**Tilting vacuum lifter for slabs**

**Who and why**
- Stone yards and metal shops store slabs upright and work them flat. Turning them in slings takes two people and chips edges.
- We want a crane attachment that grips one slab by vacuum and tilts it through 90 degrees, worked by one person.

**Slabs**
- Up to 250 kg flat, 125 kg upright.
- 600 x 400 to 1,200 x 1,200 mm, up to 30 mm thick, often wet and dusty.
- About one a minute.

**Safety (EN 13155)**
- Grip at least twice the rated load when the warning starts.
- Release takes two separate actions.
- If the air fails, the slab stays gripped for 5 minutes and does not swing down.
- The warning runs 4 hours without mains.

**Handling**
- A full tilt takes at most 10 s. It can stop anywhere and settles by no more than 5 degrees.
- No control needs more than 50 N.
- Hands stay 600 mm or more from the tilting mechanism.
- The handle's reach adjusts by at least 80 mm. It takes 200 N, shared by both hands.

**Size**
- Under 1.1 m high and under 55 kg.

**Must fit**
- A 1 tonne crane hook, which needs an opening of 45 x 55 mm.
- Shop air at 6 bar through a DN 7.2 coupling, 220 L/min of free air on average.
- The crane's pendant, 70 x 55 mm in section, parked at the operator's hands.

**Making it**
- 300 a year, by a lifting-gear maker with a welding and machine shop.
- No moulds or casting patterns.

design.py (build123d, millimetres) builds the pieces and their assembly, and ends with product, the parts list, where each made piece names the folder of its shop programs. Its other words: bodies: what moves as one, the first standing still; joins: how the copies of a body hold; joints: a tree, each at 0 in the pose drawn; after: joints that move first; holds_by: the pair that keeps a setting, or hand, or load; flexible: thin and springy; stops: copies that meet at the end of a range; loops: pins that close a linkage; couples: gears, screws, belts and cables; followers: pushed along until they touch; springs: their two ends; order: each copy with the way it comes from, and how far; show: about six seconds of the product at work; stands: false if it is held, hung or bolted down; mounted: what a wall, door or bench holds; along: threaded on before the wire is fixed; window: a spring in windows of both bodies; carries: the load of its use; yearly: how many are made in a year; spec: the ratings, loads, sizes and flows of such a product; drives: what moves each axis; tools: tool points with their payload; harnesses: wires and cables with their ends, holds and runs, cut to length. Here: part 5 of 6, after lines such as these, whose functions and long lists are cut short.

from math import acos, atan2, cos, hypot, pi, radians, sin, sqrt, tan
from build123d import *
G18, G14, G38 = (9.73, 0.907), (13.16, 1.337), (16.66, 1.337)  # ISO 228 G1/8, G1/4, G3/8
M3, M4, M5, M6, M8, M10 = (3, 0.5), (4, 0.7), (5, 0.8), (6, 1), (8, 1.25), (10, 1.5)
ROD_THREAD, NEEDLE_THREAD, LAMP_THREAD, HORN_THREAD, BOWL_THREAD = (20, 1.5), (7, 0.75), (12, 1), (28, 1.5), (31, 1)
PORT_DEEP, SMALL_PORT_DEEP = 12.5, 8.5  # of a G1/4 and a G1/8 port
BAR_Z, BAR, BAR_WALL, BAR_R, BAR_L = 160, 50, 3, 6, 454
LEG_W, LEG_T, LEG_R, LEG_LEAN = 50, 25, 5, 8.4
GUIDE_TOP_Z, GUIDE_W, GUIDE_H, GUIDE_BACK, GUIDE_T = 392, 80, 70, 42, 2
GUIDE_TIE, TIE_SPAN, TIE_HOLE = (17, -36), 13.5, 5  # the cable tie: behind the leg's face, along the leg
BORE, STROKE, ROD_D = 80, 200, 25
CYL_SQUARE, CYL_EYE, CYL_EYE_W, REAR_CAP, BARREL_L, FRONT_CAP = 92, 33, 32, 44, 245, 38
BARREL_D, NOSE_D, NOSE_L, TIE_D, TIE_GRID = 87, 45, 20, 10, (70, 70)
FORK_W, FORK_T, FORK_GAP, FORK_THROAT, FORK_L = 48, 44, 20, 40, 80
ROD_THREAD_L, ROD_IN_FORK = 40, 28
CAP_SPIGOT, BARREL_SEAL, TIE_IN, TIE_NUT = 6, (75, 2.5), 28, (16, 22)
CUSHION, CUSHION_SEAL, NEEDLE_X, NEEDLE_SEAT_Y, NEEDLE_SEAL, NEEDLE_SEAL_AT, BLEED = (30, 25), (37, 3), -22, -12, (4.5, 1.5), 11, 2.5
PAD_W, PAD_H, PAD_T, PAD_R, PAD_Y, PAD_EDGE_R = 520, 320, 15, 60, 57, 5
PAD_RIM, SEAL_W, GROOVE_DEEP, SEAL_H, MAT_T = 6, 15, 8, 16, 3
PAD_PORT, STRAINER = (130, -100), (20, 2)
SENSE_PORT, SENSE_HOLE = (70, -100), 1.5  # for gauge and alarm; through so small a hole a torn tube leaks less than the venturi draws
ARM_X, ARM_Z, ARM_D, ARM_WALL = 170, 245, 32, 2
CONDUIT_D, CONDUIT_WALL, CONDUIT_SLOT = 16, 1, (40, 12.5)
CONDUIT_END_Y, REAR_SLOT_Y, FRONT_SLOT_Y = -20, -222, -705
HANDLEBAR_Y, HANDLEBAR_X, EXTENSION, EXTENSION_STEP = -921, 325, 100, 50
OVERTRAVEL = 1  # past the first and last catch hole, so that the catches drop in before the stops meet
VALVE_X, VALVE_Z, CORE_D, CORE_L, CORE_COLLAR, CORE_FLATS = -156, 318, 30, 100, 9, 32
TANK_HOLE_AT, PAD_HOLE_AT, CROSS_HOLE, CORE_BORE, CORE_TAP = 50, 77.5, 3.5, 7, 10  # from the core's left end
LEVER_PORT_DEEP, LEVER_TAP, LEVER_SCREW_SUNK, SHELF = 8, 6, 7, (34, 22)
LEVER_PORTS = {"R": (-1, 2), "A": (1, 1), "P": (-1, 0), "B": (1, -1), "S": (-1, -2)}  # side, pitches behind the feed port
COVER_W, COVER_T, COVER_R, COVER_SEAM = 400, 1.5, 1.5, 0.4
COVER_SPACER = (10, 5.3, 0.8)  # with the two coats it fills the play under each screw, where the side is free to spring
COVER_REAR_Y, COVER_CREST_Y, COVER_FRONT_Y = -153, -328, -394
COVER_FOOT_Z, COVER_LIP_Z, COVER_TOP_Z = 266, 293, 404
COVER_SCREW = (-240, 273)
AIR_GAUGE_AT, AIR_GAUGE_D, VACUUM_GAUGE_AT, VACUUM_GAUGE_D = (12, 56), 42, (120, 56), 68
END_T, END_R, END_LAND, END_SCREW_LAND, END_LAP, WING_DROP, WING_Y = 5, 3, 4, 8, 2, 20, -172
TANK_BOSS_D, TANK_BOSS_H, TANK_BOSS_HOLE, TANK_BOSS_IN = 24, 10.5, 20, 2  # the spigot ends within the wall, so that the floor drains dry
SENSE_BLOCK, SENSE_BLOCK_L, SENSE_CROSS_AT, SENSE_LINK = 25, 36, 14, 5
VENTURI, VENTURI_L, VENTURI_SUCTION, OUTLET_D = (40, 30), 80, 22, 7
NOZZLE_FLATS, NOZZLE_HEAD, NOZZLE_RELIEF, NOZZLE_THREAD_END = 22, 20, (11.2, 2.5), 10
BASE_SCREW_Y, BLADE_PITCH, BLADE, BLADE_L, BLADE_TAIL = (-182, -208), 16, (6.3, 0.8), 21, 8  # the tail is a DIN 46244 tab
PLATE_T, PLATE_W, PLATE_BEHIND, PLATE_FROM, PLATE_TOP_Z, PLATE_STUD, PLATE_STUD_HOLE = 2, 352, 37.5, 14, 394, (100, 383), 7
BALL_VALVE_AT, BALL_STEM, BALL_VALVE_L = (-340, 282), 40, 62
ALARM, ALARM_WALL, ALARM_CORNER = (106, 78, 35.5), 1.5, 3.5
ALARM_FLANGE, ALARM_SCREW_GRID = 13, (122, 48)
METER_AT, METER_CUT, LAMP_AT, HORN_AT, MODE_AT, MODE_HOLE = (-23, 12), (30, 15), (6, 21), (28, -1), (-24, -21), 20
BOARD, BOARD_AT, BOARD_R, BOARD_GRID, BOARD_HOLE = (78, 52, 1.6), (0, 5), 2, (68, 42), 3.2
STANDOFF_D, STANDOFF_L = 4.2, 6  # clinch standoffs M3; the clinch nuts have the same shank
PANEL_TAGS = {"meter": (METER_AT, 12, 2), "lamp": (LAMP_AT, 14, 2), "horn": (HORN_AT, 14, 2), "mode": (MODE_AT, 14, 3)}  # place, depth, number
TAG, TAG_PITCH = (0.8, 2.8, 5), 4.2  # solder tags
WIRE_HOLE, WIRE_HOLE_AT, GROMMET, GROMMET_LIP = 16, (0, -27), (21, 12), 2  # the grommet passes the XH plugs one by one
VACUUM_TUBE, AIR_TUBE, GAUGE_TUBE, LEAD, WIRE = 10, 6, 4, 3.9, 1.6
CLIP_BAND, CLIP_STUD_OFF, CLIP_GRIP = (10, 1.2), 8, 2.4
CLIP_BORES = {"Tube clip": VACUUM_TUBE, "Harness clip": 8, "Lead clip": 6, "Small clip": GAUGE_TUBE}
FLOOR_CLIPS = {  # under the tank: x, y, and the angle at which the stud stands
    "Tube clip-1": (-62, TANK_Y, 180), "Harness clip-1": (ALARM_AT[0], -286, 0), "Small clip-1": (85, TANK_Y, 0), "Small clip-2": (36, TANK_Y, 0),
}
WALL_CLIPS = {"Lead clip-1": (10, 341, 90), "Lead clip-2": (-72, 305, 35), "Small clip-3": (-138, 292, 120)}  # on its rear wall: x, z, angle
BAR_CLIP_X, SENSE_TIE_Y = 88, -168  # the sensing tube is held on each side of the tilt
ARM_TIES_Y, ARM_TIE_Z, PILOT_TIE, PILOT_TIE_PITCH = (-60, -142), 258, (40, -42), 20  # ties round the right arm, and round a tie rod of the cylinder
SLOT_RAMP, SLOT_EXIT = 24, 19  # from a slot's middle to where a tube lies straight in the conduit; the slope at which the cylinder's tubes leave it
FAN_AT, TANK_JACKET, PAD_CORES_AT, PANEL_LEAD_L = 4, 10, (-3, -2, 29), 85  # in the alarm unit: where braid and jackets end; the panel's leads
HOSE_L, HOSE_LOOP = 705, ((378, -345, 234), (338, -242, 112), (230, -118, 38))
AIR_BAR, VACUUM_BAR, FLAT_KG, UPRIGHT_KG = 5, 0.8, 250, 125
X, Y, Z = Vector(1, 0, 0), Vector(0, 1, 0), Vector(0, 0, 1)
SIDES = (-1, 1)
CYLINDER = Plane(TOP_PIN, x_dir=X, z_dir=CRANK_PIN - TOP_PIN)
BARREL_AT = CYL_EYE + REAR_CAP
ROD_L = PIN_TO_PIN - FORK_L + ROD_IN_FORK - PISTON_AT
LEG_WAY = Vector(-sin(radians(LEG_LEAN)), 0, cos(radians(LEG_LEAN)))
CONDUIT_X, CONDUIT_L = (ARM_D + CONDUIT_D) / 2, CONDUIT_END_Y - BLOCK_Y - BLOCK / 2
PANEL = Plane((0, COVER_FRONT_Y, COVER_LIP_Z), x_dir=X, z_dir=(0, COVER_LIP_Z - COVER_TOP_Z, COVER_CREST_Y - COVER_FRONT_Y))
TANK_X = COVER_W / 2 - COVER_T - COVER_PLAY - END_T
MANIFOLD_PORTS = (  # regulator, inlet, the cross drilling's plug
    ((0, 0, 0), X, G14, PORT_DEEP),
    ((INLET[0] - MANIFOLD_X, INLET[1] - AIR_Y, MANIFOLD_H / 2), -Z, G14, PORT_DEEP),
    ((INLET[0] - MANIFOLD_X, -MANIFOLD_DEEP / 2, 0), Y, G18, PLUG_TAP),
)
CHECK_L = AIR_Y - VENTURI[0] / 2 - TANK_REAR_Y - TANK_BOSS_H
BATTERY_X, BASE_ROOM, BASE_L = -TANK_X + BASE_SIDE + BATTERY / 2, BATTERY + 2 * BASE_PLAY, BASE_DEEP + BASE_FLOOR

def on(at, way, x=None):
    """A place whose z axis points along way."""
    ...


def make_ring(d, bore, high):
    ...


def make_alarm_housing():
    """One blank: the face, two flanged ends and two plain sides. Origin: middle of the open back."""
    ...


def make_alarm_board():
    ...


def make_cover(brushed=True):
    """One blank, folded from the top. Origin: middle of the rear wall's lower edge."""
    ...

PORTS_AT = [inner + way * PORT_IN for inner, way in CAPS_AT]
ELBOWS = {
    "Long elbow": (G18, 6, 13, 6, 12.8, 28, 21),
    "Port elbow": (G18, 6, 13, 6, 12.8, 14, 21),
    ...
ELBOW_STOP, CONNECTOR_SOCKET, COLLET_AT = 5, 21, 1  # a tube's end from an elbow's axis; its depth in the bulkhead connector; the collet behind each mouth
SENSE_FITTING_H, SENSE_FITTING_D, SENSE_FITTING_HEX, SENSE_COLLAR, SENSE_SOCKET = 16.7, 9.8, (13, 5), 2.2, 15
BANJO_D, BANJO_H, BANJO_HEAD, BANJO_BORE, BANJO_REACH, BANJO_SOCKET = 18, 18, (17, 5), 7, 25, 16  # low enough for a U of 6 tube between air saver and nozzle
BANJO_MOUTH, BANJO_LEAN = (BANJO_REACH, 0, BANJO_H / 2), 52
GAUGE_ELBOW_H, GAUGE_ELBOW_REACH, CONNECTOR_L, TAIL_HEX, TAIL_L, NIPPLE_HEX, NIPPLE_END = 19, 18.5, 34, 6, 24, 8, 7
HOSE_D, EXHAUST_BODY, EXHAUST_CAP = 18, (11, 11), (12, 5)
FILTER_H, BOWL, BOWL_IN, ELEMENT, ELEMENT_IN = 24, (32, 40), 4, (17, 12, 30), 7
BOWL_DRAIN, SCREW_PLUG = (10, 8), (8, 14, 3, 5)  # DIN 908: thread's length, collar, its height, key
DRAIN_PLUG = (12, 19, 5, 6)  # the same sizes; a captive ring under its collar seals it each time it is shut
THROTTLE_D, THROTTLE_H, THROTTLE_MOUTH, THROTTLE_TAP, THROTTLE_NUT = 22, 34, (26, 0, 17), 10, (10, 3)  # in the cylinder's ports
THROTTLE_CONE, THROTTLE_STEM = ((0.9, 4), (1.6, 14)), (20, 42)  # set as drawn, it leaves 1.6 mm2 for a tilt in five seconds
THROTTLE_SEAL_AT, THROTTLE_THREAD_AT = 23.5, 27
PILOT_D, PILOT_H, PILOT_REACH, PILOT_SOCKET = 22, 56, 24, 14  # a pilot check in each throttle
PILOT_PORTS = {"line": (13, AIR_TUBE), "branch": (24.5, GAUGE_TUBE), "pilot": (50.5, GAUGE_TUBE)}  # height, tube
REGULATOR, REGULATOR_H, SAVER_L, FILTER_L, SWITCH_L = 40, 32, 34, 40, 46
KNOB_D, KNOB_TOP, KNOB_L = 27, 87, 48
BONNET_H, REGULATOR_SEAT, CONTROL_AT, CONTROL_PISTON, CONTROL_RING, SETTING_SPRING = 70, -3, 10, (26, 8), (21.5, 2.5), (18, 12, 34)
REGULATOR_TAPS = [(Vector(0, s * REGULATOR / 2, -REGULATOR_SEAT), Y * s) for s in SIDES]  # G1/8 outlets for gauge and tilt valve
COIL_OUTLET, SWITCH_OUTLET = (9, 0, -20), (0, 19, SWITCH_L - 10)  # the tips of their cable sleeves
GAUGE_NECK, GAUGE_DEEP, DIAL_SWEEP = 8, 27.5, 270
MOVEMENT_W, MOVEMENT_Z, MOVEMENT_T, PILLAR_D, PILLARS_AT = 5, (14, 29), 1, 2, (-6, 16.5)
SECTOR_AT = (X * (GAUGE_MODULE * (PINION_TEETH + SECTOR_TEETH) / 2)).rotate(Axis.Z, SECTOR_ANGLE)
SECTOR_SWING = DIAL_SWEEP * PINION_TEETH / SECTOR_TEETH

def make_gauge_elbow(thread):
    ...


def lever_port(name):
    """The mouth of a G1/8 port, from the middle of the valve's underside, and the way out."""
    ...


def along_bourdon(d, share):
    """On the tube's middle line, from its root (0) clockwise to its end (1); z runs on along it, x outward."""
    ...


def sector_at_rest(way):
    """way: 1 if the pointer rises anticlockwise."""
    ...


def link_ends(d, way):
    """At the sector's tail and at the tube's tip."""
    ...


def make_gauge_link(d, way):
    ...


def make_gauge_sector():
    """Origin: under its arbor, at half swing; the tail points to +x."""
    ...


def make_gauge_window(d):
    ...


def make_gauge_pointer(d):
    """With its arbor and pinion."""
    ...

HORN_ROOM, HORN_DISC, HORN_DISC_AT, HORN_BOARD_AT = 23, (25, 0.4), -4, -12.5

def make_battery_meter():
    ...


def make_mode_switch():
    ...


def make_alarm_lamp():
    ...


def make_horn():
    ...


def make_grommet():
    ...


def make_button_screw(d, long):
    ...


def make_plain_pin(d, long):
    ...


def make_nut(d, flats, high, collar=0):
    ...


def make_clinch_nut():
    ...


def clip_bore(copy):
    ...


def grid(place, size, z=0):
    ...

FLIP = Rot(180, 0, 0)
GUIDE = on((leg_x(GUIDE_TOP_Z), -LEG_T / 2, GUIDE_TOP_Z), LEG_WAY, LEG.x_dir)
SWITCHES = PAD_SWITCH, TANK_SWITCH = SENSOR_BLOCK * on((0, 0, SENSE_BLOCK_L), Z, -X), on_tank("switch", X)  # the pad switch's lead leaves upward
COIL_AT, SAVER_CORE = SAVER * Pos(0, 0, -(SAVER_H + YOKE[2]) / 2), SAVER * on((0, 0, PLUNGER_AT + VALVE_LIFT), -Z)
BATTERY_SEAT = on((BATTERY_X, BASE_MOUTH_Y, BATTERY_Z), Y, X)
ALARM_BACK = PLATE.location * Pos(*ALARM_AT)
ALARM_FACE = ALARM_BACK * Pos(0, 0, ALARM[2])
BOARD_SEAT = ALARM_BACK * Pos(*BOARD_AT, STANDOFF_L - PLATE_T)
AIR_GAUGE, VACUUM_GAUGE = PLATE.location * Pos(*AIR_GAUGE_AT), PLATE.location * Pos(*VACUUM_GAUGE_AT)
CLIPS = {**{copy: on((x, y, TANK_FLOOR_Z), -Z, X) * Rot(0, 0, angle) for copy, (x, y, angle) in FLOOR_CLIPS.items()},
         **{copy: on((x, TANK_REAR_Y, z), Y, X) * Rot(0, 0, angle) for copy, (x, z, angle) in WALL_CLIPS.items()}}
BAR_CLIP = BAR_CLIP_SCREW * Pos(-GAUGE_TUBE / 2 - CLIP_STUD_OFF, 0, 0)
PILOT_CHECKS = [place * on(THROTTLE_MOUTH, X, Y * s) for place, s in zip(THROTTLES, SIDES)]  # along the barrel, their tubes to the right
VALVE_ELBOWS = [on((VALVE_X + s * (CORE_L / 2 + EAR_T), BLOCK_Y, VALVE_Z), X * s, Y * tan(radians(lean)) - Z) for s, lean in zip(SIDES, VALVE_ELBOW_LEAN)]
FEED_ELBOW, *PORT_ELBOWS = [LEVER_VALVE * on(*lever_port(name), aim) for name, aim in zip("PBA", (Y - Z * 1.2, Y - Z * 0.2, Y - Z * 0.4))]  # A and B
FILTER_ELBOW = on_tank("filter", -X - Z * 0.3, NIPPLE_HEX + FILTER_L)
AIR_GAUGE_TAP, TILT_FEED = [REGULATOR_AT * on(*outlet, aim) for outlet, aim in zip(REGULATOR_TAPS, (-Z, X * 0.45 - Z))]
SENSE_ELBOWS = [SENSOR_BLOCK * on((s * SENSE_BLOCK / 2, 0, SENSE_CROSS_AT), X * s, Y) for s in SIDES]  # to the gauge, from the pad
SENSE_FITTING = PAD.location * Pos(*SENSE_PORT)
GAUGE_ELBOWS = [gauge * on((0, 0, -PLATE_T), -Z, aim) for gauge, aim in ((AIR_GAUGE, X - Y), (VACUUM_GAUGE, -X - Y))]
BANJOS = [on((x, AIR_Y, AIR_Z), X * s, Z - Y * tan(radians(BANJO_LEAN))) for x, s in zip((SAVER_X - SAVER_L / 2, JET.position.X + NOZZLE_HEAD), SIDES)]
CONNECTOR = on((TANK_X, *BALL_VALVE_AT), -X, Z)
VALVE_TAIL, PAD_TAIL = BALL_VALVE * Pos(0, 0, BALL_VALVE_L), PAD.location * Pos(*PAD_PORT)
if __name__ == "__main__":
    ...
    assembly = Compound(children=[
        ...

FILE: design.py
        VACUUM_GAUGE * make_gauge_link(VACUUM_GAUGE_D, 1),  # Vacuum gauge link-1
        VACUUM_GAUGE * sector_at_rest(1) * make_gauge_sector(),  # Vacuum gauge sector-1
        VACUUM_GAUGE * Rot(0, 0, 90 - DIAL_SWEEP / 2) * make_gauge_pointer(VACUUM_GAUGE_D),  # Vacuum gauge pointer-1
        VACUUM_GAUGE * make_gauge_window(VACUUM_GAUGE_D),  # Vacuum gauge window-1
        GAUGE_ELBOWS[1] * make_gauge_elbow(G14),  # Vacuum gauge elbow-1
        ALARM_BACK * make_alarm_housing(),  # Alarm housing-1
        *[place * make_button_screw(3, 6) for place in grid(ALARM_BACK, ALARM_SCREW_GRID, ALARM_WALL)],  # Alarm screw
        *[place * FLIP * make_clinch_nut() for place in grid(ALARM_BACK, ALARM_SCREW_GRID, -PLATE_T)],  # Clinch nut
        *[place * make_ring(STANDOFF_D, 3, STANDOFF_L) for place in grid(BOARD_SEAT, BOARD_GRID, -STANDOFF_L)],  # Standoff
        BOARD_SEAT * make_alarm_board(),  # Alarm board-1
        *[place * make_button_screw(3, 6) for place in grid(BOARD_SEAT, BOARD_GRID, BOARD[2])],  # Board screw
        ALARM_BACK * Pos(*WIRE_HOLE_AT) * make_grommet(),  # Grommet-1
        ALARM_FACE * Pos(*METER_AT) * make_battery_meter(),  # Battery meter-1
        ALARM_FACE * Pos(*MODE_AT) * make_mode_switch(),  # Mode switch-1
        ALARM_FACE * Pos(*LAMP_AT) * make_alarm_lamp(),  # Alarm lamp-1
        ALARM_FACE * Pos(*LAMP_AT, -ALARM_WALL) * FLIP * make_nut(LAMP_THREAD[0], 15, 3),  # Lamp nut-1
        ALARM_FACE * Pos(*HORN_AT) * make_horn(),  # Horn-1
        ALARM_FACE * Pos(*HORN_AT, HORN_DISC_AT) * make_plain_pin(*HORN_DISC),  # Horn disc-1
        ALARM_FACE * Pos(*HORN_AT, HORN_BOARD_AT) * make_plain_pin(HORN_DISC[0], BOARD[2]),  # Horn board-1
        ALARM_FACE * Pos(*HORN_AT, -ALARM_WALL) * FLIP * make_ring(35, HORN_THREAD[0], 5),  # Horn nut-1
        *[on((s * (TANK_X + END_T), *COVER_SCREW), X * s) * make_ring(*COVER_SPACER) for s in SIDES],  # Cover spacer
        Pos(0, COVER_REAR_Y, COVER_FOOT_Z) * make_cover(),  # Cover-1
        *[on((s * COVER_W / 2, *COVER_SCREW), X * s) * make_button_screw(5, 8) for s in SIDES],  # Cover screw
    ])


# ---------------------------------------------------------------- Wires and tubes

# A run lists its ends and holds, the free length between each two, and the points through which the fitter leads it
TUBE_KINDS = {VACUUM_TUBE: "PU hose 10x6.5", AIR_TUBE: "PU hose 6x4", GAUGE_TUBE: "PU hose 4x2.5"}
AMPS = {"battery": 0.33, "coil": 0.21, "alarm": 0.12, "switch": 0.03, "horn": 0.04, "lamp": 0.02, "meter": 0.01}
SWITCH_CORES = ("brown", "black", "white", "blue")  # IEC 60947-5-2: supply, first and second output, ground
SWITCH_LEADS = {"tank": ("J2", ("+12V", "LOW", "FILL", "GND")), "pad": ("J7", ("+12V", "UNSAFE", "LEAK", "GND"))}
PLATE_ON, VALVES_ON, BOX_ON = "Plate nut-2", "Lever valve screw-3", "Tank screw-4"  # steps of the order
INNER_X, OUTER_X = ARM_X - CONDUIT_X, ARM_X + CONDUIT_X


def point_on(place, *at):
    return list((place * Pos(*at)).position)


def way_of(place, way):
    return list((place * Pos(way)).position - place.position)


def in_alarm(*points):
    return [point_on(ALARM_BACK, *at) for at in points]


def end_on(copy, place, at, way, by="fitting", **more):
    """Where a line ends on a part, in the product's coordinates."""
    return {"on": copy, "by": by, "at": point_on(place, *at), "out": way_of(place, way), **more}


def board_plug(ref, **more):
    return {"board": "Alarm board-1", "ref": ref, **more}


def hold(at, along, **more):
    return {"at": list(at), "along": list(Vector(along).normalized()), **more}


def clip_hold(copy):
    place = CLIPS.get(copy, BAR_CLIP)
    return hold(point_on(place, 0, 0, clip_bore(copy) / 2 + CLIP_BAND[1]), Plane(place).y_dir, by=copy)


def run(*via, **more):
    return {"via": [list(step) if isinstance(step, tuple) else step for step in via], **more}


def ducted(conduit, x, behind, ahead):
    """A run that enters a conduit by its rear slot and leaves it by the front one."""
    return {**run(*behind, (x, REAR_SLOT_Y - SLOT_RAMP, ARM_Z), (x, FRONT_SLOT_Y + SLOT_RAMP, ARM_Z), *ahead), "in": conduit}


def push_in(copy, place, mouth, way, deep, **more):
    """A tube's end on the fitting's stop, the collet that grips it, and the length between them."""
    mouth = Vector(mouth)
    return end_on(copy, place, mouth - way * deep, way, **more), hold(point_on(place, mouth - way * COLLET_AT), way_of(place, way), by=copy, **more), deep - COLLET_AT


def elbow_socket(name, n, place, **more):
    *_, high, reach = ELBOWS.get(name, (GAUGE_ELBOW_H, GAUGE_ELBOW_REACH))
    return push_in(f"{name}-{n}", place, (reach, 0, high), X, reach - ELBOW_STOP, **more)


def pilot_socket(n, port):
    return push_in(f"Pilot check-{n}", PILOT_CHECKS[n - 1], (PILOT_REACH, 0, PILOT_PORTS[port][0]), X, PILOT_SOCKET)


def tubing(name, after, d, colours, sockets, *runs, **holds):
    """A tube of each colour; each joins the next two sockets."""
    ends = {f"{key} end": end for key, (end, _, _) in sockets.items()}
    return {"name": name, "after": after, "ends": ends, "holds": {**{key: collet for key, (_, collet, _) in sockets.items()}, **holds},
            "runs": [*[run(f"{key} end", deep, key) for key, (_, _, deep) in sockets.items()], *runs],
            "cables": [{"kind": f"{colour} {TUBE_KINDS[d]}", "d": d, "from": a, "to": b} for colour, a, b in zip(colours, [*ends][::2], [*ends][1::2])]}


def panel_lead(name, copy, ref, way, loop, *wires):
    """Soldered to the part's tags under heat-shrink, and long enough to be plugged in before the housing is set down."""
    at, deep, count = PANEL_TAGS[name]
    tag = end_on(copy, ALARM_FACE * Pos(*at), (way + Z) * (TAG[1] / 2) - Z * (deep + TAG[2]), way, "solder", row=list(X), pitch=TAG_PITCH)
    return {"name": f"{name.title()} lead", "after": "Horn nut-1",
            "ends": {name: tag, ref: board_plug(ref, by=f"JST PH {count}", keyed=f"marker sleeve {ref}, as printed on the board")},
            "runs": [run(name, PANEL_LEAD_L, *in_alarm(*loop), ref, cover="twisted")],
            "wires": [[net, f"{name}.{pin}", f"{ref}.{pin}", f"AWG26 silicone {colour}", AMPS[load]] for pin, (net, colour, load) in enumerate(wires, 1)]}


# Battery, air saver and both vacuum switches to the alarm board: along the tank's rear wall, under it, and through the grommet.
# The braid is of the wrap-round kind, so that one unit can be changed with its lead; the clip under the tank relieves the plugs
CONTROL_HARNESS = {
    "name": "Control harness", "after": PLATE_ON,
    "ends": {
        "J1": board_plug("J1"), "J3": board_plug("J3"),
        "J2": board_plug("J2", keyed="too short to reach J7"), "J7": board_plug("J7", keyed="the only 4-pin lead that reaches it"),
        **{pole: end_on(blade, BATTERY_SEAT, (s * (BLADE_PITCH + BLADE[0]) / 2, 0, -BASE_L - BLADE_TAIL / 2), X * s, "flag 6.3")
           for pole, blade, s in zip(("plus", "minus"), ("Contact blade-1", "Contact blade-2"), SIDES)},
        "coil": end_on("Saver yoke-1", COIL_AT, COIL_OUTLET, -Z, "lead", row=list(X), pitch=WIRE),
        "pad switch": end_on("Vacuum switch-1", PAD_SWITCH, SWITCH_OUTLET, Y, "lead"),
        "tank switch": end_on("Vacuum switch-2", TANK_SWITCH, SWITCH_OUTLET, Y, "lead"),
        "pad cores": hold(*in_alarm(PAD_CORES_AT), PANEL.y_dir, by="strip"),
        "tank cores": hold(*in_alarm((*WIRE_HOLE_AT, FAN_AT + TANK_JACKET)), PANEL.z_dir, by="strip"),
    },
    "holds": {"upper": clip_hold("Lead clip-1"), "lower": clip_hold("Lead clip-2"), "battery": clip_hold("Small clip-3"), "floor": clip_hold("Harness clip-1"),
              "fan": hold(*in_alarm((*WIRE_HOLE_AT, FAN_AT)), PANEL.z_dir)},

    "runs": [
        run("pad switch", 102, (40, -192, 341), (39, -224, 343), "upper"),
        run("coil", 110, (68, -208, 302), (62, -230, 320), (38, -241, 339), "upper", cover="sleeve"),
        run("upper", 94, (-23, -242, 338), (-49, -242, 328), "lower", 88, (-88, -241, 279), (-103, -257, 266), "floor", 76, (-108, -314, 271), "fan", cover="braid"),
        run("tank switch", 104, (-108, -217, 272), (-108, -249, 266), "floor"),
        run("plus", 82, (-186, -226, 310), (-175, -236, 296), "battery"),  # with slack, as the flags go on before the base is screwed down
        run("minus", 72, (-134, -230, 322), (-150, -240, 322), (-153, -242, 305), "battery"),
        run("battery", 78, (-120, -241, 280), (-111, -251, 269), "floor", cover="sleeve"),
        run("fan", 38, *in_alarm((-4, -26, 18), (-7, -19, 24)), "J1"),
        run("fan", 45, *in_alarm((6, -28, 18), (15, -20, 25)), "J3"),
        run("fan", TANK_JACKET, "tank cores", 28, *in_alarm((3, -20, 24)), "J2"),
        run("fan", 43, *in_alarm((-2, -22, 24)), "pad cores", 30, *in_alarm((-4, 14, 26)), "J7"),
    ],
    "wires": [
        ["BATTERY", "plus.1", "J1.1", "AWG22 red", AMPS["battery"]], ["GND", "minus.1", "J1.2", "AWG22 black", AMPS["battery"]],
        ["COIL", "coil.1", "J3.1", "AWG22 red", AMPS["coil"]], ["GND", "coil.2", "J3.2", "AWG22 black", AMPS["coil"]],
        *[[net, f"{name} cores.{pin}", f"{ref}.{pin}", f"0.14 mm2 {colour}", AMPS["switch"]]
          for name, (ref, nets) in SWITCH_LEADS.items() for pin, (net, colour) in enumerate(zip(nets, SWITCH_CORES), 1)],
    ],
    "cables": [{"kind": "4x0.14 cable", "d": LEAD, "from": f"{name} switch", "to": f"{name} cores",
                "cores": [[net, str(pin), str(pin), colour, AMPS["switch"]] for pin, (net, colour) in enumerate(zip(nets, SWITCH_CORES), 1)]}
               for name, (_, nets) in SWITCH_LEADS.items()],
}

PANEL_LEADS = [
    panel_lead("meter", "Battery meter-1", "J4", -Y, [(-32, 3, 19), (-45, 12, 22), (-40, 28, 27), (-27, 28, 26)], ("+12V", "red", "meter"), ("GND", "black", "meter")),
    panel_lead("lamp", "Alarm lamp-1", "J6", Y, [(14, 33, 16), (36, 33, 15), (42, 28, 24), (24, 26, 27)], ("+12V", "red", "lamp"), ("LAMP", "yellow", "lamp")),
    panel_lead("horn", "Horn-1", "J5", -Y, [(34, -16, 16), (46, -8, 16), (46, 12, 20), (37, 18, 25)], ("+12V", "red", "horn"), ("HORN", "blue", "horn")),
    panel_lead("mode", "Mode switch-1", "SW1", -Y, [(-32, -33, 16), (-46, -27, 18), (-45, -12, 28), (-36, -6, 27)],
               ("SAVE", "violet", "battery"), ("COMMON", "orange", "battery"), ("+12V", "red", "alarm")),
]

VACUUM_LINES = [
    # From the tank's filter to the slide valve, back to the ball valve, and in a hanging loop to the pad
    tubing("Tank tube", VALVES_ON, VACUUM_TUBE, ["clear"],
           {"filter": elbow_socket("Filter elbow", 1, FILTER_ELBOW, after=BOX_ON), "valve": elbow_socket("Valve elbow", 1, VALVE_ELBOWS[0])},
           ducted("Outer conduit-1", -OUTER_X, ["filter", 795, (-120, -171, 290), (-184, -200, 266), (-OUTER_X, -222, 252)],
                  [(-196, -730, 261), (-219, -772, 245), (-238, -798, 268), "valve"])),
    tubing("Pad tube", VALVES_ON, VACUUM_TUBE, ["clear"],
           {"bulkhead": push_in("Bulkhead connector-1", CONNECTOR, (0, 0, CONNECTOR_L), Z, CONNECTOR_SOCKET, after=BOX_ON),
            "valve": elbow_socket("Valve elbow", 2, VALVE_ELBOWS[1])},
           run("bulkhead", 258, (55, -343, 276), (0, -339, 272), (-43, -320, 268), "floor"),
           ducted("Inner conduit-1", -INNER_X, ["floor", 791, (-62, -230, 267), (-88, -195, 270), (-123, -192, 267), (-147, -214, 254)],
                  [(-145, -725, 231), (-104, -755, 232), (-74, -790, 273), "valve"]),
           floor=clip_hold("Tube clip-1")),
    {"name": "Pad hose", "after": "Clip screw-1",  # both clamps are threaded on it beforehand
     "ends": {"valve": end_on("Valve hose tail-1", VALVE_TAIL, (0, 0, TAIL_HEX), Z), "pad": end_on("Pad hose tail-1", PAD_TAIL, (0, 0, TAIL_HEX), Z)},
     "runs": [run("valve", HOSE_L, *HOSE_LOOP, "pad")],
     "cables": [{"kind": "clear PVC suction hose 18x12", "d": HOSE_D, "from": "valve", "to": "pad"}]},
    # From a strainer of its own in the pad's face to pad switch and gauge, with no valve between.
    # It crosses the tilt in a bow from the bar to the right arm, whose ends keep their distance
    tubing("Sensing tube", BOX_ON, GAUGE_TUBE, ["clear"],
           {"pad": push_in("Sense fitting-1", SENSE_FITTING, (0, 0, SENSE_FITTING_H), Z, SENSE_SOCKET), "block": elbow_socket("Sense elbow", 2, SENSE_ELBOWS[1])},
           run("pad", 140, (65, -1, 90), (65, -28, 136), "bar", 202, (132, -70, 185), "arm", 148, (120, -215, 232), (72, -232, 252), "block"),
           bar=clip_hold("Small clip-4"), arm=hold(Vector(ARM_X, SENSE_TIE_Y, ARM_Z) - (X + Z).normalized() * (ARM_D + GAUGE_TUBE) / 2, Y, tie="Arm-2")),
    tubing("Vacuum gauge line", PLATE_ON, GAUGE_TUBE, ["clear"],
           {"block": elbow_socket("Sense elbow", 1, SENSE_ELBOWS[0]), "gauge": elbow_socket("Vacuum gauge elbow", 1, GAUGE_ELBOWS[1])},
           run("block", 70, (21, -241, 260), "floor", 110, (55, -317, 271), (80, -326, 281), "gauge"), floor=clip_hold("Small clip-2")),
]

AIR_LINES = [
    # Blue, so that it is not taken for the vacuum gauge's tube
    tubing("Air gauge line", PLATE_ON, GAUGE_TUBE, ["blue"],
           {"regulator": elbow_socket("Air gauge tap", 1, AIR_GAUGE_TAP), "gauge": elbow_socket("Air gauge elbow", 1, GAUGE_ELBOWS[0])},
           run("regulator", 120, (100, -227, 303), (89, -251, 269), "floor", 96, (74, -311, 276), (50, -320, 288), "gauge"), floor=clip_hold("Small clip-1")),
    # A U, pushed into both banjos at once while they point upward
    tubing("Nozzle tube", "Manifold screw-2", AIR_TUBE, ["blue"],
           {name: push_in(f"Banjo elbow-{n}", BANJOS[n - 1], BANJO_MOUTH, X, BANJO_SOCKET) for n, name in enumerate(("saver", "nozzle"), 1)}, run("saver", 78, "nozzle")),
    # From the regulator to the lever valve, and from its ports through the hose guide to the pilot check at each end of the cylinder
    tubing("Feed tube", VALVES_ON, AIR_TUBE, ["clear"],
           {"regulator": elbow_socket("Port elbow", 2, TILT_FEED, after=BOX_ON), "P": elbow_socket("Long elbow", 1, FEED_ELBOW)},
           ducted("Inner conduit-2", INNER_X, ["regulator", 678, (123, -162, 325), (140, -191, 272)], [(142, -705, 234), (123, -741, 237), "P"])),
    tubing("Cylinder tubes", VALVES_ON, AIR_TUBE, ["white", "clear"],
           {"rear": pilot_socket(1, "line"), "B": elbow_socket("Long elbow", 2, PORT_ELBOWS[0]),
            "front": pilot_socket(2, "line"), "A": elbow_socket("Port elbow", 1, PORT_ELBOWS[1])},
           run("rear", 367, (60, 16, 640), (90, 2, 450), "guide"), run("front", 181, (75, 0, 455), "guide"),
           run("guide", 135, (120, -2, 300), "inner", 102, (170, -101, 269), "outer"),
           ducted("Outer conduit-2", OUTER_X, ["outer", 566, (OUTER_X, -200, 258)], ["slot"]),
           run("slot", 46, "A"), run("slot", 67, (210, -738, 266), "B"),
           guide=hold(point_on(GUIDE, LEG_W / 2 - GUIDE_W + GUIDE_T + AIR_TUBE, *GUIDE_TIE), LEG_WAY, tie="Hose guide-1"),
           inner=hold((INNER_X, ARM_TIES_Y[0], ARM_TIE_Z), Y, tie="Inner conduit-2"),
           outer=hold((OUTER_X, ARM_TIES_Y[1], ARM_TIE_Z), Y, tie="Outer conduit-2"),  # keeps them down under the cover's edge
           slot=hold((OUTER_X, FRONT_SLOT_Y, ARM_Z + CONDUIT_D / 2 - CONDUIT_WALL), Z * tan(radians(SLOT_EXIT)) - Y)),
    # Each pilot check is opened by the pressure in the other one's line
    tubing("Pilot tubes", "Pilot check-2", GAUGE_TUBE, ["white", "clear"],
           {"rear": pilot_socket(1, "branch"), "front pilot": pilot_socket(2, "pilot"), "front": pilot_socket(2, "branch"), "rear pilot": pilot_socket(1, "pilot")},
           run("rear", 100, "upper", PILOT_TIE_PITCH, "lower", 72, "front pilot"), run("front", 100, "lower"), run("upper", 72, "rear pilot"),
           **{name: hold(point_on(CYLINDER.location, *PILOT_TIE, BARREL_AT + (BARREL_L + s * PILOT_TIE_PITCH) / 2), CYLINDER.z_dir, tie="Cylinder tie rod-3")
              for name, s in zip(("upper", "lower"), SIDES)}),
]


# ---------------------------------------------------------------- Product

YELLOW, GREY, LINING, BLACK, PLATED = "#ffb81c paint", "#d6d7db paint", "dark grey paint", "black plastic", "chrome"
S235, S355, STAINLESS, ALUMINIUM = "mild steel S235", "structural steel S355", "stainless steel 304", "aluminium 6061-T6"
CYLINDER_UNIT = "tie-rod air cylinder SC 80 x 200, double-acting, cushioned, rear eye 32 wide for pin 20, rod lengthened to stand 74 out, 2513 N at 5 bar"
PILOT_UNIT = "pilot-operated check valve G3/8, 6 mm tube, 4 mm branch and pilot, spring-returned pilot piston, fixed throttle, manual vent, swivelling, 10 bar"
LEVER_UNIT = "hand lever valve 5/3, G1/8, exhaust centre, spring-centred, 8 bar"
THROTTLE_UNIT = "two-way banjo needle throttle G3/8, male and female, with lock nut, swivelling, 10 bar"
SWITCH_UNIT = "vacuum switch G1/4, two set points, two NPN outputs, each make or break, 12 V DC 0.3 W, lead 4 x 0.14"
BATTERY_UNIT = "clip-in lithium-ion battery 12 V 2 Ah with protection circuit (4 A cut-off) and thermistor"
CHECK_UNIT, FILTER_UNIT = "vacuum check valve G1/4, male both ends, 100 micron inlet screen, opens at 2 kPa", "vacuum cup filter G1/4, 40 micron"
REGULATOR_UNIT = "miniature air filter-regulator G1/4, 0.5 to 8 bar, 5 micron, water bowl with semi-automatic drain, two G1/8 outlets"
SAVER_UNIT = "solenoid valve 2/2, G1/4, open at rest, 12 V DC 2.5 W, lever override, AWG22 flying leads"
LAMP_UNIT, HORN_UNIT = "panel indicator lamp 12 mm, LED, 12 V DC 0.2 W, red", "panel piezo horn M28, 12 V 0.5 W, 95 dB"
SPRING_WIRE = "stainless spring steel 301"
BALL_UNIT = "mini ball valve G1/4, long male end, 15 bar"
AIR_GAUGE_UNIT, VACUUM_GAUGE_UNIT = "back-entry pressure gauge 42, 0 to 10 bar, G1/8", "back-entry vacuum gauge 68, -1 to 0 bar, G1/4"
PULL = AIR_BAR / 10 * pi / 4 * (BORE**2 - ROD_D**2)
PUSH = AIR_BAR / 10 * pi / 4 * BORE**2
SLAB_AT = [0, PAD_Y + PAD_T + MAT_T, BAR_Z]


def made(material, finish, *names, **more):
    return {name: {"folder": name.lower().replace(" ", "_"), "material": material, "finish": finish, **more} for name in names}


def bought(what, material, finish, grams, *threads):
    return {"bought": what, "material": material, "finish": finish, "grams": grams, **({"threads": list(threads)} if threads else {})}


def thread(male, size, long, at=(0, 0, 0), way=-Z):
    return {"male": male, "d": size[0], "pitch": size[1], "from": list(at), "to": list(Vector(at) + way * long)}


def elbow(name, what, finish, grams):
    return {name: bought(what, "brass", finish, grams, thread(True, *ELBOWS[name][:2]))}


def end_ports(long):
    return [thread(False, G14, 10, (s * long / 2, 0, 0), X * -s) for s in SIDES]


def cap_ports(z):
    return [thread(False, G38, PORT_DEEP, (0, -CYL_SQUARE / 2, z), Y), thread(False, NEEDLE_THREAD, 20, (NEEDLE_X, -CYL_SQUARE / 2, z), Y)]


def copies(name, *numbers):
    return [f"{name}-{n}" for n in numbers]


def both(*names):
    return [copy for name in names for copy in copies(name, 1, 2)]


def four(name, first=1):
    return copies(name, *range(first, first + 4))


def put(what, way=None, travel=None, **more):
    return {"put": [what] if isinstance(what, str) else what, **({"from": list(way), "travel": travel} if travel else {}), **more}


def each_side(name, travel, first=1):
    """Two copies, one from the left and one from the right."""
    return [put(f"{name}-{first + k}", X * s, travel) for k, s in enumerate(SIDES)]


def group(name, *steps):
    return {"group": name, "steps": list(steps)}


def clipped(*names):
    """Each clip goes round its line and onto its stud, under a washer and a nut."""
    return [put(what, Plane(place).z_dir, 15) for n, (copy, place) in enumerate(CLIPS.items(), 1) if copy in names for what in (copy, f"Clip washer-{n}", f"Clip nut-{n}")]


def gauge_joints(name, place, d, way):
    """The tube bends, its tip draws the link, and the link swings the sector, which turns the pointer."""
    def hinge(part, at, carrier="frame", turn=-way, **more):
        body = f"{name} {part}"
        return {"name": body, "type": "hinge", "on": carrier, "moves": body, "at": list((place * Pos(at)).position), "axis": list(PANEL.z_dir * turn), **more}

    return [hinge("tip", along_bourdon(d, 0.5).position, flexes=f"{name.title()} gauge tube-1"), hinge("link", link_ends(d, way)[1], f"{name} tip"),
            hinge("sector", SECTOR_AT + Z * MOVEMENT_Z[1], range=[0, SECTOR_SWING], holds_by="load"), hinge("pointer", Z * MOVEMENT_Z[1], turn=way)]


FLOOR_STUDS, WALL_STUDS = ([f"Clip stud-{n}" for n, copy in enumerate(CLIPS, 1) if copy in clips] for clips in (FLOOR_CLIPS, WALL_CLIPS))
BAR_CLIP_PARTS = ["Small clip-4", f"Clip washer-{len(CLIPS) + 1}", "Clip screw-1"]
GAUGE_PARTS = ("movement", "tube", "tip", "link", "sector", "dial", "pointer", "window")
BATTERY_PARTS = ["Battery-1", "Battery lid-1", "Protection board-1", "Cell tab-1", "Cell lead-1", *copies("Battery cell", 1, 2, 3), *both("Cell holder", "Cell link", "Battery contact")]
LATCHES, HANDLE_RANGE = list(zip(("left", "right"), (1, 2), SIDES)), [-OVERTRAVEL, EXTENSION + OVERTRAVEL]
CYLINDER_CASE = ["Cylinder barrel-1", "Cylinder rear cap-1", "Cylinder front cap-1", "Rod bush-1", "Rod seal-1", "Rod wiper-1", *four("Cylinder tie rod"), *four("Tie rod nut"),
                 *both("Barrel seal", "Cushion ring", "Cushion needle", "Needle seal")]
CYLINDER_ROD = ["Piston rod-1", "Wear band-1", *both("Piston seal")]
LOAD_CHECKS = list(zip(("rear", "front"), (1, 2), PILOT_CHECKS))
THROTTLE_PARTS = ("Throttle", "Throttle needle", "Throttle seal", "Throttle nut")

product = {
    "name": "Tilting vacuum plate lifter, 250 kg",
    "yearly": 300,
    "stands": False,
    "mounted": ["Eye plate-1"],  # it hangs on the crane's hook, free to swing
    "pieces": {
        **made(S355, YELLOW, "Eye plate", "Left leg", "Right leg", "Leg cap", "Lug", "Sleeve", "Arm boss"),
        **made(S235, YELLOW, "Flange"),
        **made(S355, "zinc steel", "Cross bar", "Crank", "Crank socket", "Bracket plate", "Bracket upright"),
        **made(S235, "zinc steel", "Nut strip"),
        **made("steel C45", "zinc steel", "Pin"),
        **made("free-cutting steel 11SMnPb30", "zinc steel", "Shoulder nut"),
        **made("acetal (POM)", "light grey plastic", "Bush", "Thrust washer", "Arm bush"),
        **made(ALUMINIUM, "aluminium", "Guide plug"),
        **made(ALUMINIUM, "anodised aluminium", "Pad base", threads=[thread(False, G14, PAD_T - STRAINER[1], (*PAD_PORT, 0)), thread(False, G18, SMALL_PORT_DEEP, (*SENSE_PORT, 0))]),
        **made(ALUMINIUM, "anodised aluminium", "Manifold", threads=[thread(False, size, deep, at, way) for at, way, size, deep in MANIFOLD_PORTS]),
        **made("foam", "black rubber", "Pad seal"),
        **made("rubber NBR", "black rubber", "Friction mat", "Pad buffer"),
        **made(STAINLESS, "stainless steel", "Cross member", "Member tab", "Hose guide", "Arm stub", "Arm", "Inner conduit", "Outer conduit", "Left block",
               "Right block", "Cross tube", "Guide tube", "Handlebar", "Tee run", "Tee branch", "Holder back", "Holder front", "Valve bracket", "Valve shelf", "Tank seat"),
        **made("stainless steel 420", "stainless steel", "Catch", "Push rod"),
        **made("stainless steel 303", "stainless steel", "Safety button"),
        **made("stainless steel 303", "stainless steel", "Valve core", threads=[thread(False, G14, CORE_TAP, way=Z), thread(False, G14, CORE_TAP, (0, 0, CORE_L))]),
        **made("brass C360", "brass", "Catch housing", "Diffuser"),
        **made(ALUMINIUM, "#3f8fec anodised aluminium", "Valve sleeve"),
        **made(S235, GREY, "Tank shell", inside=LINING),  # the welded tank is lined with epoxy
        **made(S235, GREY, "Left tank end", "Right tank end", "Tank foot"),
        **made(S235, GREY, "Tank boss", threads=[thread(False, G14, TANK_BOSS_H + TANK_BOSS_IN, (0, 0, TANK_BOSS_H))]),
        **made(S235, GREY, "Sensor block", threads=[thread(False, G14, PORT_DEEP, (0, 0, SENSE_BLOCK_L)), thread(False, G18, SENSE_BLOCK, (-SENSE_BLOCK / 2, 0, SENSE_CROSS_AT), X)]),
        **made("steel DC01", GREY, "Instrument plate"),
        **made("aluminium 5052-H32", GREY, "Cover"),
        **made("aluminium 5052-H32", "#d6e2e0 paint", "Alarm housing"),
        **made("PA12", BLACK, "Battery base"),
        **made("FR4", "green plastic", "Alarm board"),
        **made(ALUMINIUM, "anodised aluminium", "Venturi", threads=[
            thread(False, G14, PORT_DEEP, way=Z), thread(False, G14, PORT_DEEP, (0, 0, VENTURI_L)), thread(False, G14, PORT_DEEP, (VENTURI[0] / 2, 0, VENTURI_SUCTION), -X)]),
        **made("brass C360", "brass", "Nozzle", threads=[
            thread(True, G14, NOZZLE_THREAD_END - NOZZLE_RELIEF[1], (0, 0, NOZZLE_THREAD_END)), thread(False, G14, PORT_DEEP, (0, 0, -NOZZLE_HEAD), Z)]),
        "Cylinder rear cap": bought(CYLINDER_UNIT, "aluminium", "black paint", 1150, *cap_ports(PORTS_AT[0]),
                                    *[thread(False, M10, TIE_IN, place.position) for place in grid(Pos(), TIE_GRID, BARREL_AT)]),
        "Cylinder front cap": bought(CYLINDER_UNIT, "aluminium", "black paint", 600, *cap_ports(PORTS_AT[1])),
        "Cylinder barrel": bought(CYLINDER_UNIT, "aluminium", "anodised aluminium", 610),
        "Cylinder tie rod": bought(CYLINDER_UNIT, "steel C45", "grey steel", 170, *[thread(True, M10, TIE_IN, Z * (s * BARREL_L / 2), Z * s) for s in SIDES]),
        "Piston rod": bought(CYLINDER_UNIT, "steel C45", "chrome", 1650, thread(True, ROD_THREAD, ROD_THREAD_L, (0, 0, ROD_L))),
        "Piston seal": bought(CYLINDER_UNIT, "rubber NBR", "black rubber", 6),
        "Wear band": bought(CYLINDER_UNIT, "acetal (POM)", "white plastic", 8),
        "Rod bush": bought(CYLINDER_UNIT, "sintered bronze", "bronze", 20),
        "Rod seal": bought(CYLINDER_UNIT, "rubber NBR", "black rubber", 1),
        "Rod wiper": bought(CYLINDER_UNIT, "rubber NBR", "black rubber", 2),
        "Barrel seal": bought(CYLINDER_UNIT, "rubber NBR", "black rubber", 1.5),
        "Cushion ring": bought(CYLINDER_UNIT, "rubber NBR", "black rubber", 1.5),
        "Cushion needle": bought(CYLINDER_UNIT, "brass", "brass", 8, thread(True, NEEDLE_THREAD, 18, (0, 0, 15), Z)),
        "Needle seal": bought(CYLINDER_UNIT, "rubber NBR", "black rubber", 0.05),
        "Tie rod nut": bought(CYLINDER_UNIT, S235, "zinc steel", 20, thread(False, M10, TIE_NUT[1] - 5, (0, 0, -5))),
        "Rod fork": bought("rod fork M20x1.5, gap 20, pin 20", S235, "zinc steel", 650, thread(False, ROD_THREAD, FORK_L - FORK_THROAT, (0, 0, FORK_L))),
        "Throttle": bought(THROTTLE_UNIT, "aluminium", "black paint", 42, thread(True, G38, 8), thread(False, G38, THROTTLE_TAP, THROTTLE_MOUTH, -X),
                           thread(False, NEEDLE_THREAD, THROTTLE_H - THROTTLE_THREAD_AT, (0, 0, THROTTLE_H))),
        "Throttle needle": bought(THROTTLE_UNIT, "brass", PLATED, 8, thread(True, NEEDLE_THREAD, THROTTLE_STEM[1] - THROTTLE_THREAD_AT, (0, 0, THROTTLE_STEM[1]))),
        "Throttle seal": bought(THROTTLE_UNIT, "rubber NBR", "black rubber", 0.05),
        "Throttle nut": bought(THROTTLE_UNIT, "brass", PLATED, 1.2, thread(False, NEEDLE_THREAD, THROTTLE_NUT[1], way=Z)),
        "Pilot check": bought(PILOT_UNIT, "aluminium", "black paint", 50, thread(True, G38, 8)),
        "Pilot poppet": bought(PILOT_UNIT, "brass", "brass", 3.4),
        "Pilot piston": bought(PILOT_UNIT, "brass", "brass", 8.5),
        "Pilot return spring": bought(PILOT_UNIT, SPRING_WIRE, "stainless steel", 2.4),
        "Pilot seal": bought(PILOT_UNIT, "rubber NBR", "black rubber", 0.2),
        "Pilot spring": bought(PILOT_UNIT, SPRING_WIRE, "stainless steel", 0.2),
        "Lever valve": bought(LEVER_UNIT, "aluminium", "aluminium", 190, *[thread(False, G18, LEVER_PORT_DEEP, at, -out) for at, out in map(lever_port, LEVER_PORTS)]),
        "Spool": bought(LEVER_UNIT, "stainless steel 420", "stainless steel", 30),
        "Centring spring": bought(LEVER_UNIT, SPRING_WIRE, "stainless steel", 2),
        "Lever pin": bought(LEVER_UNIT, "stainless steel 420", "stainless steel", 1.2),
        "Lever socket": bought(LEVER_UNIT, "PA6", BLACK, 3),
        "Tilt lever": bought(LEVER_UNIT, "steel C45", BLACK, 25),
        "Exhaust silencer": bought("exhaust silencer G1/8, slotted metal body, 10 bar", "brass", PLATED, 13, thread(True, G18, 6)),
        "Ball valve": bought(BALL_UNIT, "brass", "black paint", 110, thread(True, G14, 12), thread(False, G14, 9, (0, 0, BALL_VALVE_L))),
        "Ball valve handle": bought(BALL_UNIT, "aluminium", "black paint", 15),
        "Ball seat": bought(BALL_UNIT, "PTFE", "white plastic", 0.2),
        "Stem seal": bought(BALL_UNIT, "rubber NBR", "black rubber", 0.05),
        "Regulator": bought(REGULATOR_UNIT, "aluminium", "white plastic", 135, *end_ports(REGULATOR), thread(False, M8, 8, (0, 0, BONNET_H)),
                            *[thread(False, G18, SMALL_PORT_DEEP, at, -out) for at, out in REGULATOR_TAPS], thread(False, BOWL_THREAD, BOWL_IN, (0, 0, -REGULATOR_H / 2), Z)),
        "Regulator piston": bought(REGULATOR_UNIT, "acetal (POM)", "white plastic", 6),
        "Regulator seal": bought(REGULATOR_UNIT, "rubber NBR", "black rubber", 0.5),
        "Regulator spring": bought(REGULATOR_UNIT, SPRING_WIRE, "stainless steel", 18),
        "Regulator knob": bought(REGULATOR_UNIT, "acetal (POM)", "white plastic", 20, thread(True, M8, 25, (0, 0, KNOB_TOP - 6))),
        "Regulator bowl": bought(REGULATOR_UNIT, "PC", "clear", 12, thread(True, BOWL_THREAD, BOWL_IN, way=Z)),
        "Regulator element": bought(REGULATOR_UNIT, "HDPE", "white plastic", 2),
        "Air saver": bought(SAVER_UNIT, "aluminium", "aluminium", 60, *end_ports(SAVER_L)),
        "Override cock": bought(SAVER_UNIT, "brass", PLATED, 15),
        "Override seal": bought(SAVER_UNIT, "rubber NBR", "black rubber", 0.04),
        "Saver plunger": bought(SAVER_UNIT, "stainless steel 420", "stainless steel", 10),
        "Saver spring": bought(SAVER_UNIT, SPRING_WIRE, "stainless steel", 0.2),
        "Saver yoke": bought(SAVER_UNIT, "steel DC01", "zinc steel", 38),
        "Saver coil": bought(SAVER_UNIT, "copper", "copper", 40),
        "Vacuum filter": bought(FILTER_UNIT, "PA6", "light grey plastic", 45, *end_ports(FILTER_L)),
        "Filter bowl": bought(FILTER_UNIT, "PC", "clear", 11),
        "Filter element": bought(FILTER_UNIT, "HDPE", "white plastic", 2),
        "Vacuum switch": bought(SWITCH_UNIT, "PA6", BLACK, 60, thread(True, G14, 8)),
        "Switch sensor": bought(SWITCH_UNIT, "PPS-GF40", BLACK, 1),
        "Switch board": bought(SWITCH_UNIT, "FR4", "green plastic", 3),
        "Switch trimmer": bought(SWITCH_UNIT, "PA6", "blue plastic", 1),
        "Check valve": bought(CHECK_UNIT, "brass", PLATED, 55, thread(True, G14, NIPPLE_END), thread(True, G14, NIPPLE_END, (0, 0, CHECK_L), Z)),
        "Check screen": bought(CHECK_UNIT, STAINLESS, "stainless steel", 0.3),
        "Check poppet": bought(CHECK_UNIT, "rubber NBR", "black rubber", 0.5),
        "Check spring": bought(CHECK_UNIT, SPRING_WIRE, "stainless steel", 0.1),
        "Nipple": bought("double nipple G1/4", "brass", PLATED, 22, thread(True, G14, NIPPLE_END), thread(True, G14, NIPPLE_END, (0, 0, NIPPLE_HEX), Z)),
        "Silencer": bought("plastic silencer G1/4", "HDPE", "white plastic", 10, thread(True, G14, 8)),
        "Drain plug": bought("screw plug G1/4 with captive seal ring, steel, hexagon socket 6", S235, "zinc steel", 22, thread(True, G14, DRAIN_PLUG[0])),
        "Air plug": bought("coupling plug DN 7.2, G1/4, long stem", "brass", PLATED, 55, thread(True, G14, 9)),
        "Banjo elbow": bought("push-in banjo elbow G1/4, 6 mm tube, swivelling, 10 bar", "brass", PLATED, 36, thread(True, G14, NIPPLE_END)),
        "Sense fitting": bought("push-in pneumatic fitting G1/8, 4 mm tube, straight, 10 bar", "brass", PLATED, 10, thread(True, G18, 6)),
        "Manifold plug": bought("screw plug DIN908 G1/8, steel, hexagon socket 5", S235, "zinc steel", 7, thread(True, G18, SCREW_PLUG[0])),
        "Pad strainer": bought("press-in suction screen 20 x 2, stainless gauze 100 micron", STAINLESS, "stainless steel", 2),
        "Bulkhead connector": bought("push-in connector, female G1/4, 10 mm tube", "brass", PLATED, 32, thread(False, G14, 10, way=Z)),
        "Pad hose tail": bought("hose barb fitting G1/4, hose 12 mm, straight, brass", "brass", "brass", 30, thread(True, G14, 8)),
        "Valve hose tail": bought("hose barb fitting G1/4, hose 12 mm, straight, brass, black", "brass", "black paint", 30, thread(True, G14, 8)),
        "Hose clamp": bought("one-ear hose clamp 18", STAINLESS, "stainless steel", 3),  # crimped on the pad's hose
        **elbow("Long elbow", "long push-in elbow G1/8, 6 mm tube, swivelling, 10 bar", PLATED, 20),
        **elbow("Port elbow", "push-in elbow G1/8, 6 mm tube, swivelling, 10 bar", PLATED, 12),
        **elbow("Air gauge tap", "push-in elbow G1/8, 4 mm tube, swivelling, 10 bar", PLATED, 10),
        **elbow("Sense elbow", "push-in elbow G1/8, 4 mm tube, swivelling, 10 bar", PLATED, 10),
        **elbow("Filter elbow", "push-in elbow G1/4, 10 mm tube, swivelling, 10 bar", PLATED, 24),
        **elbow("Valve elbow", "long metal push-in elbow G1/4, 10 mm tube, swivelling", PLATED, 60),
        "Air gauge elbow": bought("push-in elbow, female G1/8, 4 mm tube", "brass", PLATED, 18, thread(False, G18, 10, way=Z)),
        "Vacuum gauge elbow": bought("push-in elbow, female G1/4, 4 mm tube", "brass", PLATED, 18, thread(False, G14, 10, way=Z)),
        "Air gauge": bought(AIR_GAUGE_UNIT, "brass", "chrome", 46, thread(True, G18, 10)),
        "Air gauge movement": bought(AIR_GAUGE_UNIT, "brass", "brass", 9),
        "Air gauge tube": {**bought(AIR_GAUGE_UNIT, "phosphor bronze", "bronze", 3), "flexible": True},
        "Air gauge tip": bought(AIR_GAUGE_UNIT, "brass", "brass", 0.6),
        "Air gauge link": bought(AIR_GAUGE_UNIT, "brass", "brass", 0.2),
        "Air gauge sector": bought(AIR_GAUGE_UNIT, "brass", "brass", 0.6),
        "Air gauge dial": bought(AIR_GAUGE_UNIT, "aluminium", "white paint", 1.5),
        "Air gauge pointer": bought(AIR_GAUGE_UNIT, "aluminium", "black paint", 0.2),
        "Air gauge window": bought(AIR_GAUGE_UNIT, "PC", "clear", 1.4),
        "Vacuum gauge": bought(VACUUM_GAUGE_UNIT, "brass", "chrome", 100, thread(True, G14, 10)),
        "Vacuum gauge movement": bought(VACUUM_GAUGE_UNIT, "brass", "brass", 13),
        "Vacuum gauge tube": {**bought(VACUUM_GAUGE_UNIT, "phosphor bronze", "bronze", 6), "flexible": True},
        "Vacuum gauge tip": bought(VACUUM_GAUGE_UNIT, "brass", "brass", 0.6),
        "Vacuum gauge link": bought(VACUUM_GAUGE_UNIT, "brass", "brass", 0.2),
        "Vacuum gauge sector": bought(VACUUM_GAUGE_UNIT, "brass", "brass", 0.6),
        "Vacuum gauge dial": bought(VACUUM_GAUGE_UNIT, "aluminium", "white paint", 4),
        "Vacuum gauge pointer": bought(VACUUM_GAUGE_UNIT, "aluminium", "black paint", 0.4),
        "Vacuum gauge window": bought(VACUUM_GAUGE_UNIT, "PC", "clear", 3.9),
        "Battery": bought(BATTERY_UNIT, "ABS", BLACK, 21),
        "Battery lid": bought(BATTERY_UNIT, "ABS", BLACK, 4),
        "Battery cell": bought(BATTERY_UNIT, "steel DC01", "green plastic", 45),
        "Cell holder": bought(BATTERY_UNIT, "ABS", BLACK, 7),
        "Cell link": bought(BATTERY_UNIT, "nickel alloy 200", PLATED, 0.3),
        "Cell tab": bought(BATTERY_UNIT, "nickel alloy 200", PLATED, 0.2),
        "Cell lead": bought(BATTERY_UNIT, "nickel alloy 200", "red plastic", 1),
        "Protection board": bought(BATTERY_UNIT, "FR4", "green plastic", 5),
        "Battery contact": bought(BATTERY_UNIT, "phosphor bronze", PLATED, 0.4),

        "Contact blade": bought("flat blade terminal 6.3 x 0.8 x 21, DIN 46244, with shoulder and tapered tip", "brass", PLATED, 0.8),
        "Battery meter": bought("snap-in battery meter 12 V 0.1 W", "ABS", BLACK, 8),
        "Mode switch": bought("round rocker switch, hole 20, on-off-on, 6 A", "PA6", BLACK, 6),
        "Alarm lamp": bought(LAMP_UNIT, "PC", "#2a1416 plastic", 6, thread(True, LAMP_THREAD, 14)),
        "Lamp nut": bought(LAMP_UNIT, "brass", PLATED, 2, thread(False, LAMP_THREAD, 3, way=Z)),
        "Horn": bought(HORN_UNIT, "ABS", "#262a33 plastic", 12, thread(True, HORN_THREAD, 14)),
        "Horn disc": bought(HORN_UNIT, "brass", "brass", 1.6),
        "Horn board": bought(HORN_UNIT, "FR4", "green plastic", 2),
        "Horn nut": bought(HORN_UNIT, "ABS", BLACK, 2, thread(False, HORN_THREAD, 5, way=Z)),
        "Grommet": bought("rubber grommet for a 16 mm hole, 16 x 12, 2 mm panel", "rubber", "black rubber", 1.4),
        "Cover spacer": bought("self-adhesive nylon washer 10 x 5.3 x 0.8", "PA6", "white plastic", 0.05),
        "Slot grommet": bought("grommet strip, U-section, for 1 mm sheet, cut to 95", "rubber EPDM", "light grey plastic", 0.3),
        **{name: {**bought(f"nylon P-clip {d} mm, 10 wide, M4, black", "PA6", BLACK, round(0.35 + 0.05 * d, 2)), "flexible": True} for name, d in CLIP_BORES.items()},
        "Grip": bought("rubber hand grip for 27 mm tube, 120 long", "rubber", "black rubber", 80),
        "Button cap": bought("push-on rubber cap for an 8 mm rod, 5 long", "rubber EPDM", "light grey plastic", 0.2),
        "Bar cap": bought("ribbed plug for tube 50 x 50 x 3", "polyethylene", "light grey plastic", 16),
        "Conduit plug": {**bought("tube end plug or cap, plug for tube dia. 16 x 1-2", "polyethylene", "light grey plastic", 1), "flexible": True},
        "Circlip": {**bought("shaft circlip DIN 471 20 x 1.2, groove 19 x 1.3", SPRING_WIRE, "stainless steel", 1.3), "flexible": True},
        "Catch spring": bought("compression spring 0.6 x 7 x 10, 3 active coils", SPRING_WIRE, "stainless steel", 0.3),
        "Button spring": bought("compression spring 1 x 11 x 36, 9 active coils", SPRING_WIRE, "stainless steel", 2),
        "Safety spring": bought("compression spring 0.4 x 4 x 13, 7 active coils", SPRING_WIRE, "stainless steel", 0.1),
        "Valve O-ring": {"bought": "ORING 29.5x2"},
        "Nozzle O-ring": {"bought": "ORING 13x2"},
        "Base insert": {"bought": "INSERT M4x6"},
        **{name: {"bought": size, "finish": "zinc steel"} for name, size in {
            "Guide screw": "ISO7380 M3x6", "Flange screw": "ISO10642 M4x12", "Lock screw": "ISO4762 M10x20", "Rod nut": "ISO4035 M20x1.5",
            "Pad screw": "ISO10642 M8x40", "Stub washer": "ISO7089 M10", "Stub screw": "ISO4762 M10x30", "Cross bolt": "ISO7380 M6x40",
            "Cross bolt nut": "ISO7040 M6", "Stop screw": "ISO7380 M5x10", "Push rod clip": "DIN6799 6", "Tee screw": "ISO7380 M6x12",
            "Bracket screw": "ISO7380 M5x10", "Retaining screw": "ISO4026 M3x8", "Lever valve screw": "ISO4762 M4x20",
            "Tank screw": "ISO4762 M6x12", "Tank washer": "ISO7089 M6", "Manifold screw": "ISO10642 M4x12",
            "Base screw": "ISO10642 M4x10", "Plate washer": "ISO7089 M5", "Plate nut": "ISO7040 M5", "Alarm screw": "ISO7380 M3x6", "Clinch nut": "CLINCH M3",
            "Standoff": "STANDOFF M3x6", "Board screw": "ISO7380 M3x6", "Cover screw": "ISO7380 M5x8", "Clip washer": "ISO7089 M3", "Clip nut": "ISO10511 M3",
            "Clip screw": "ISO7380 M3x6"}.items()},
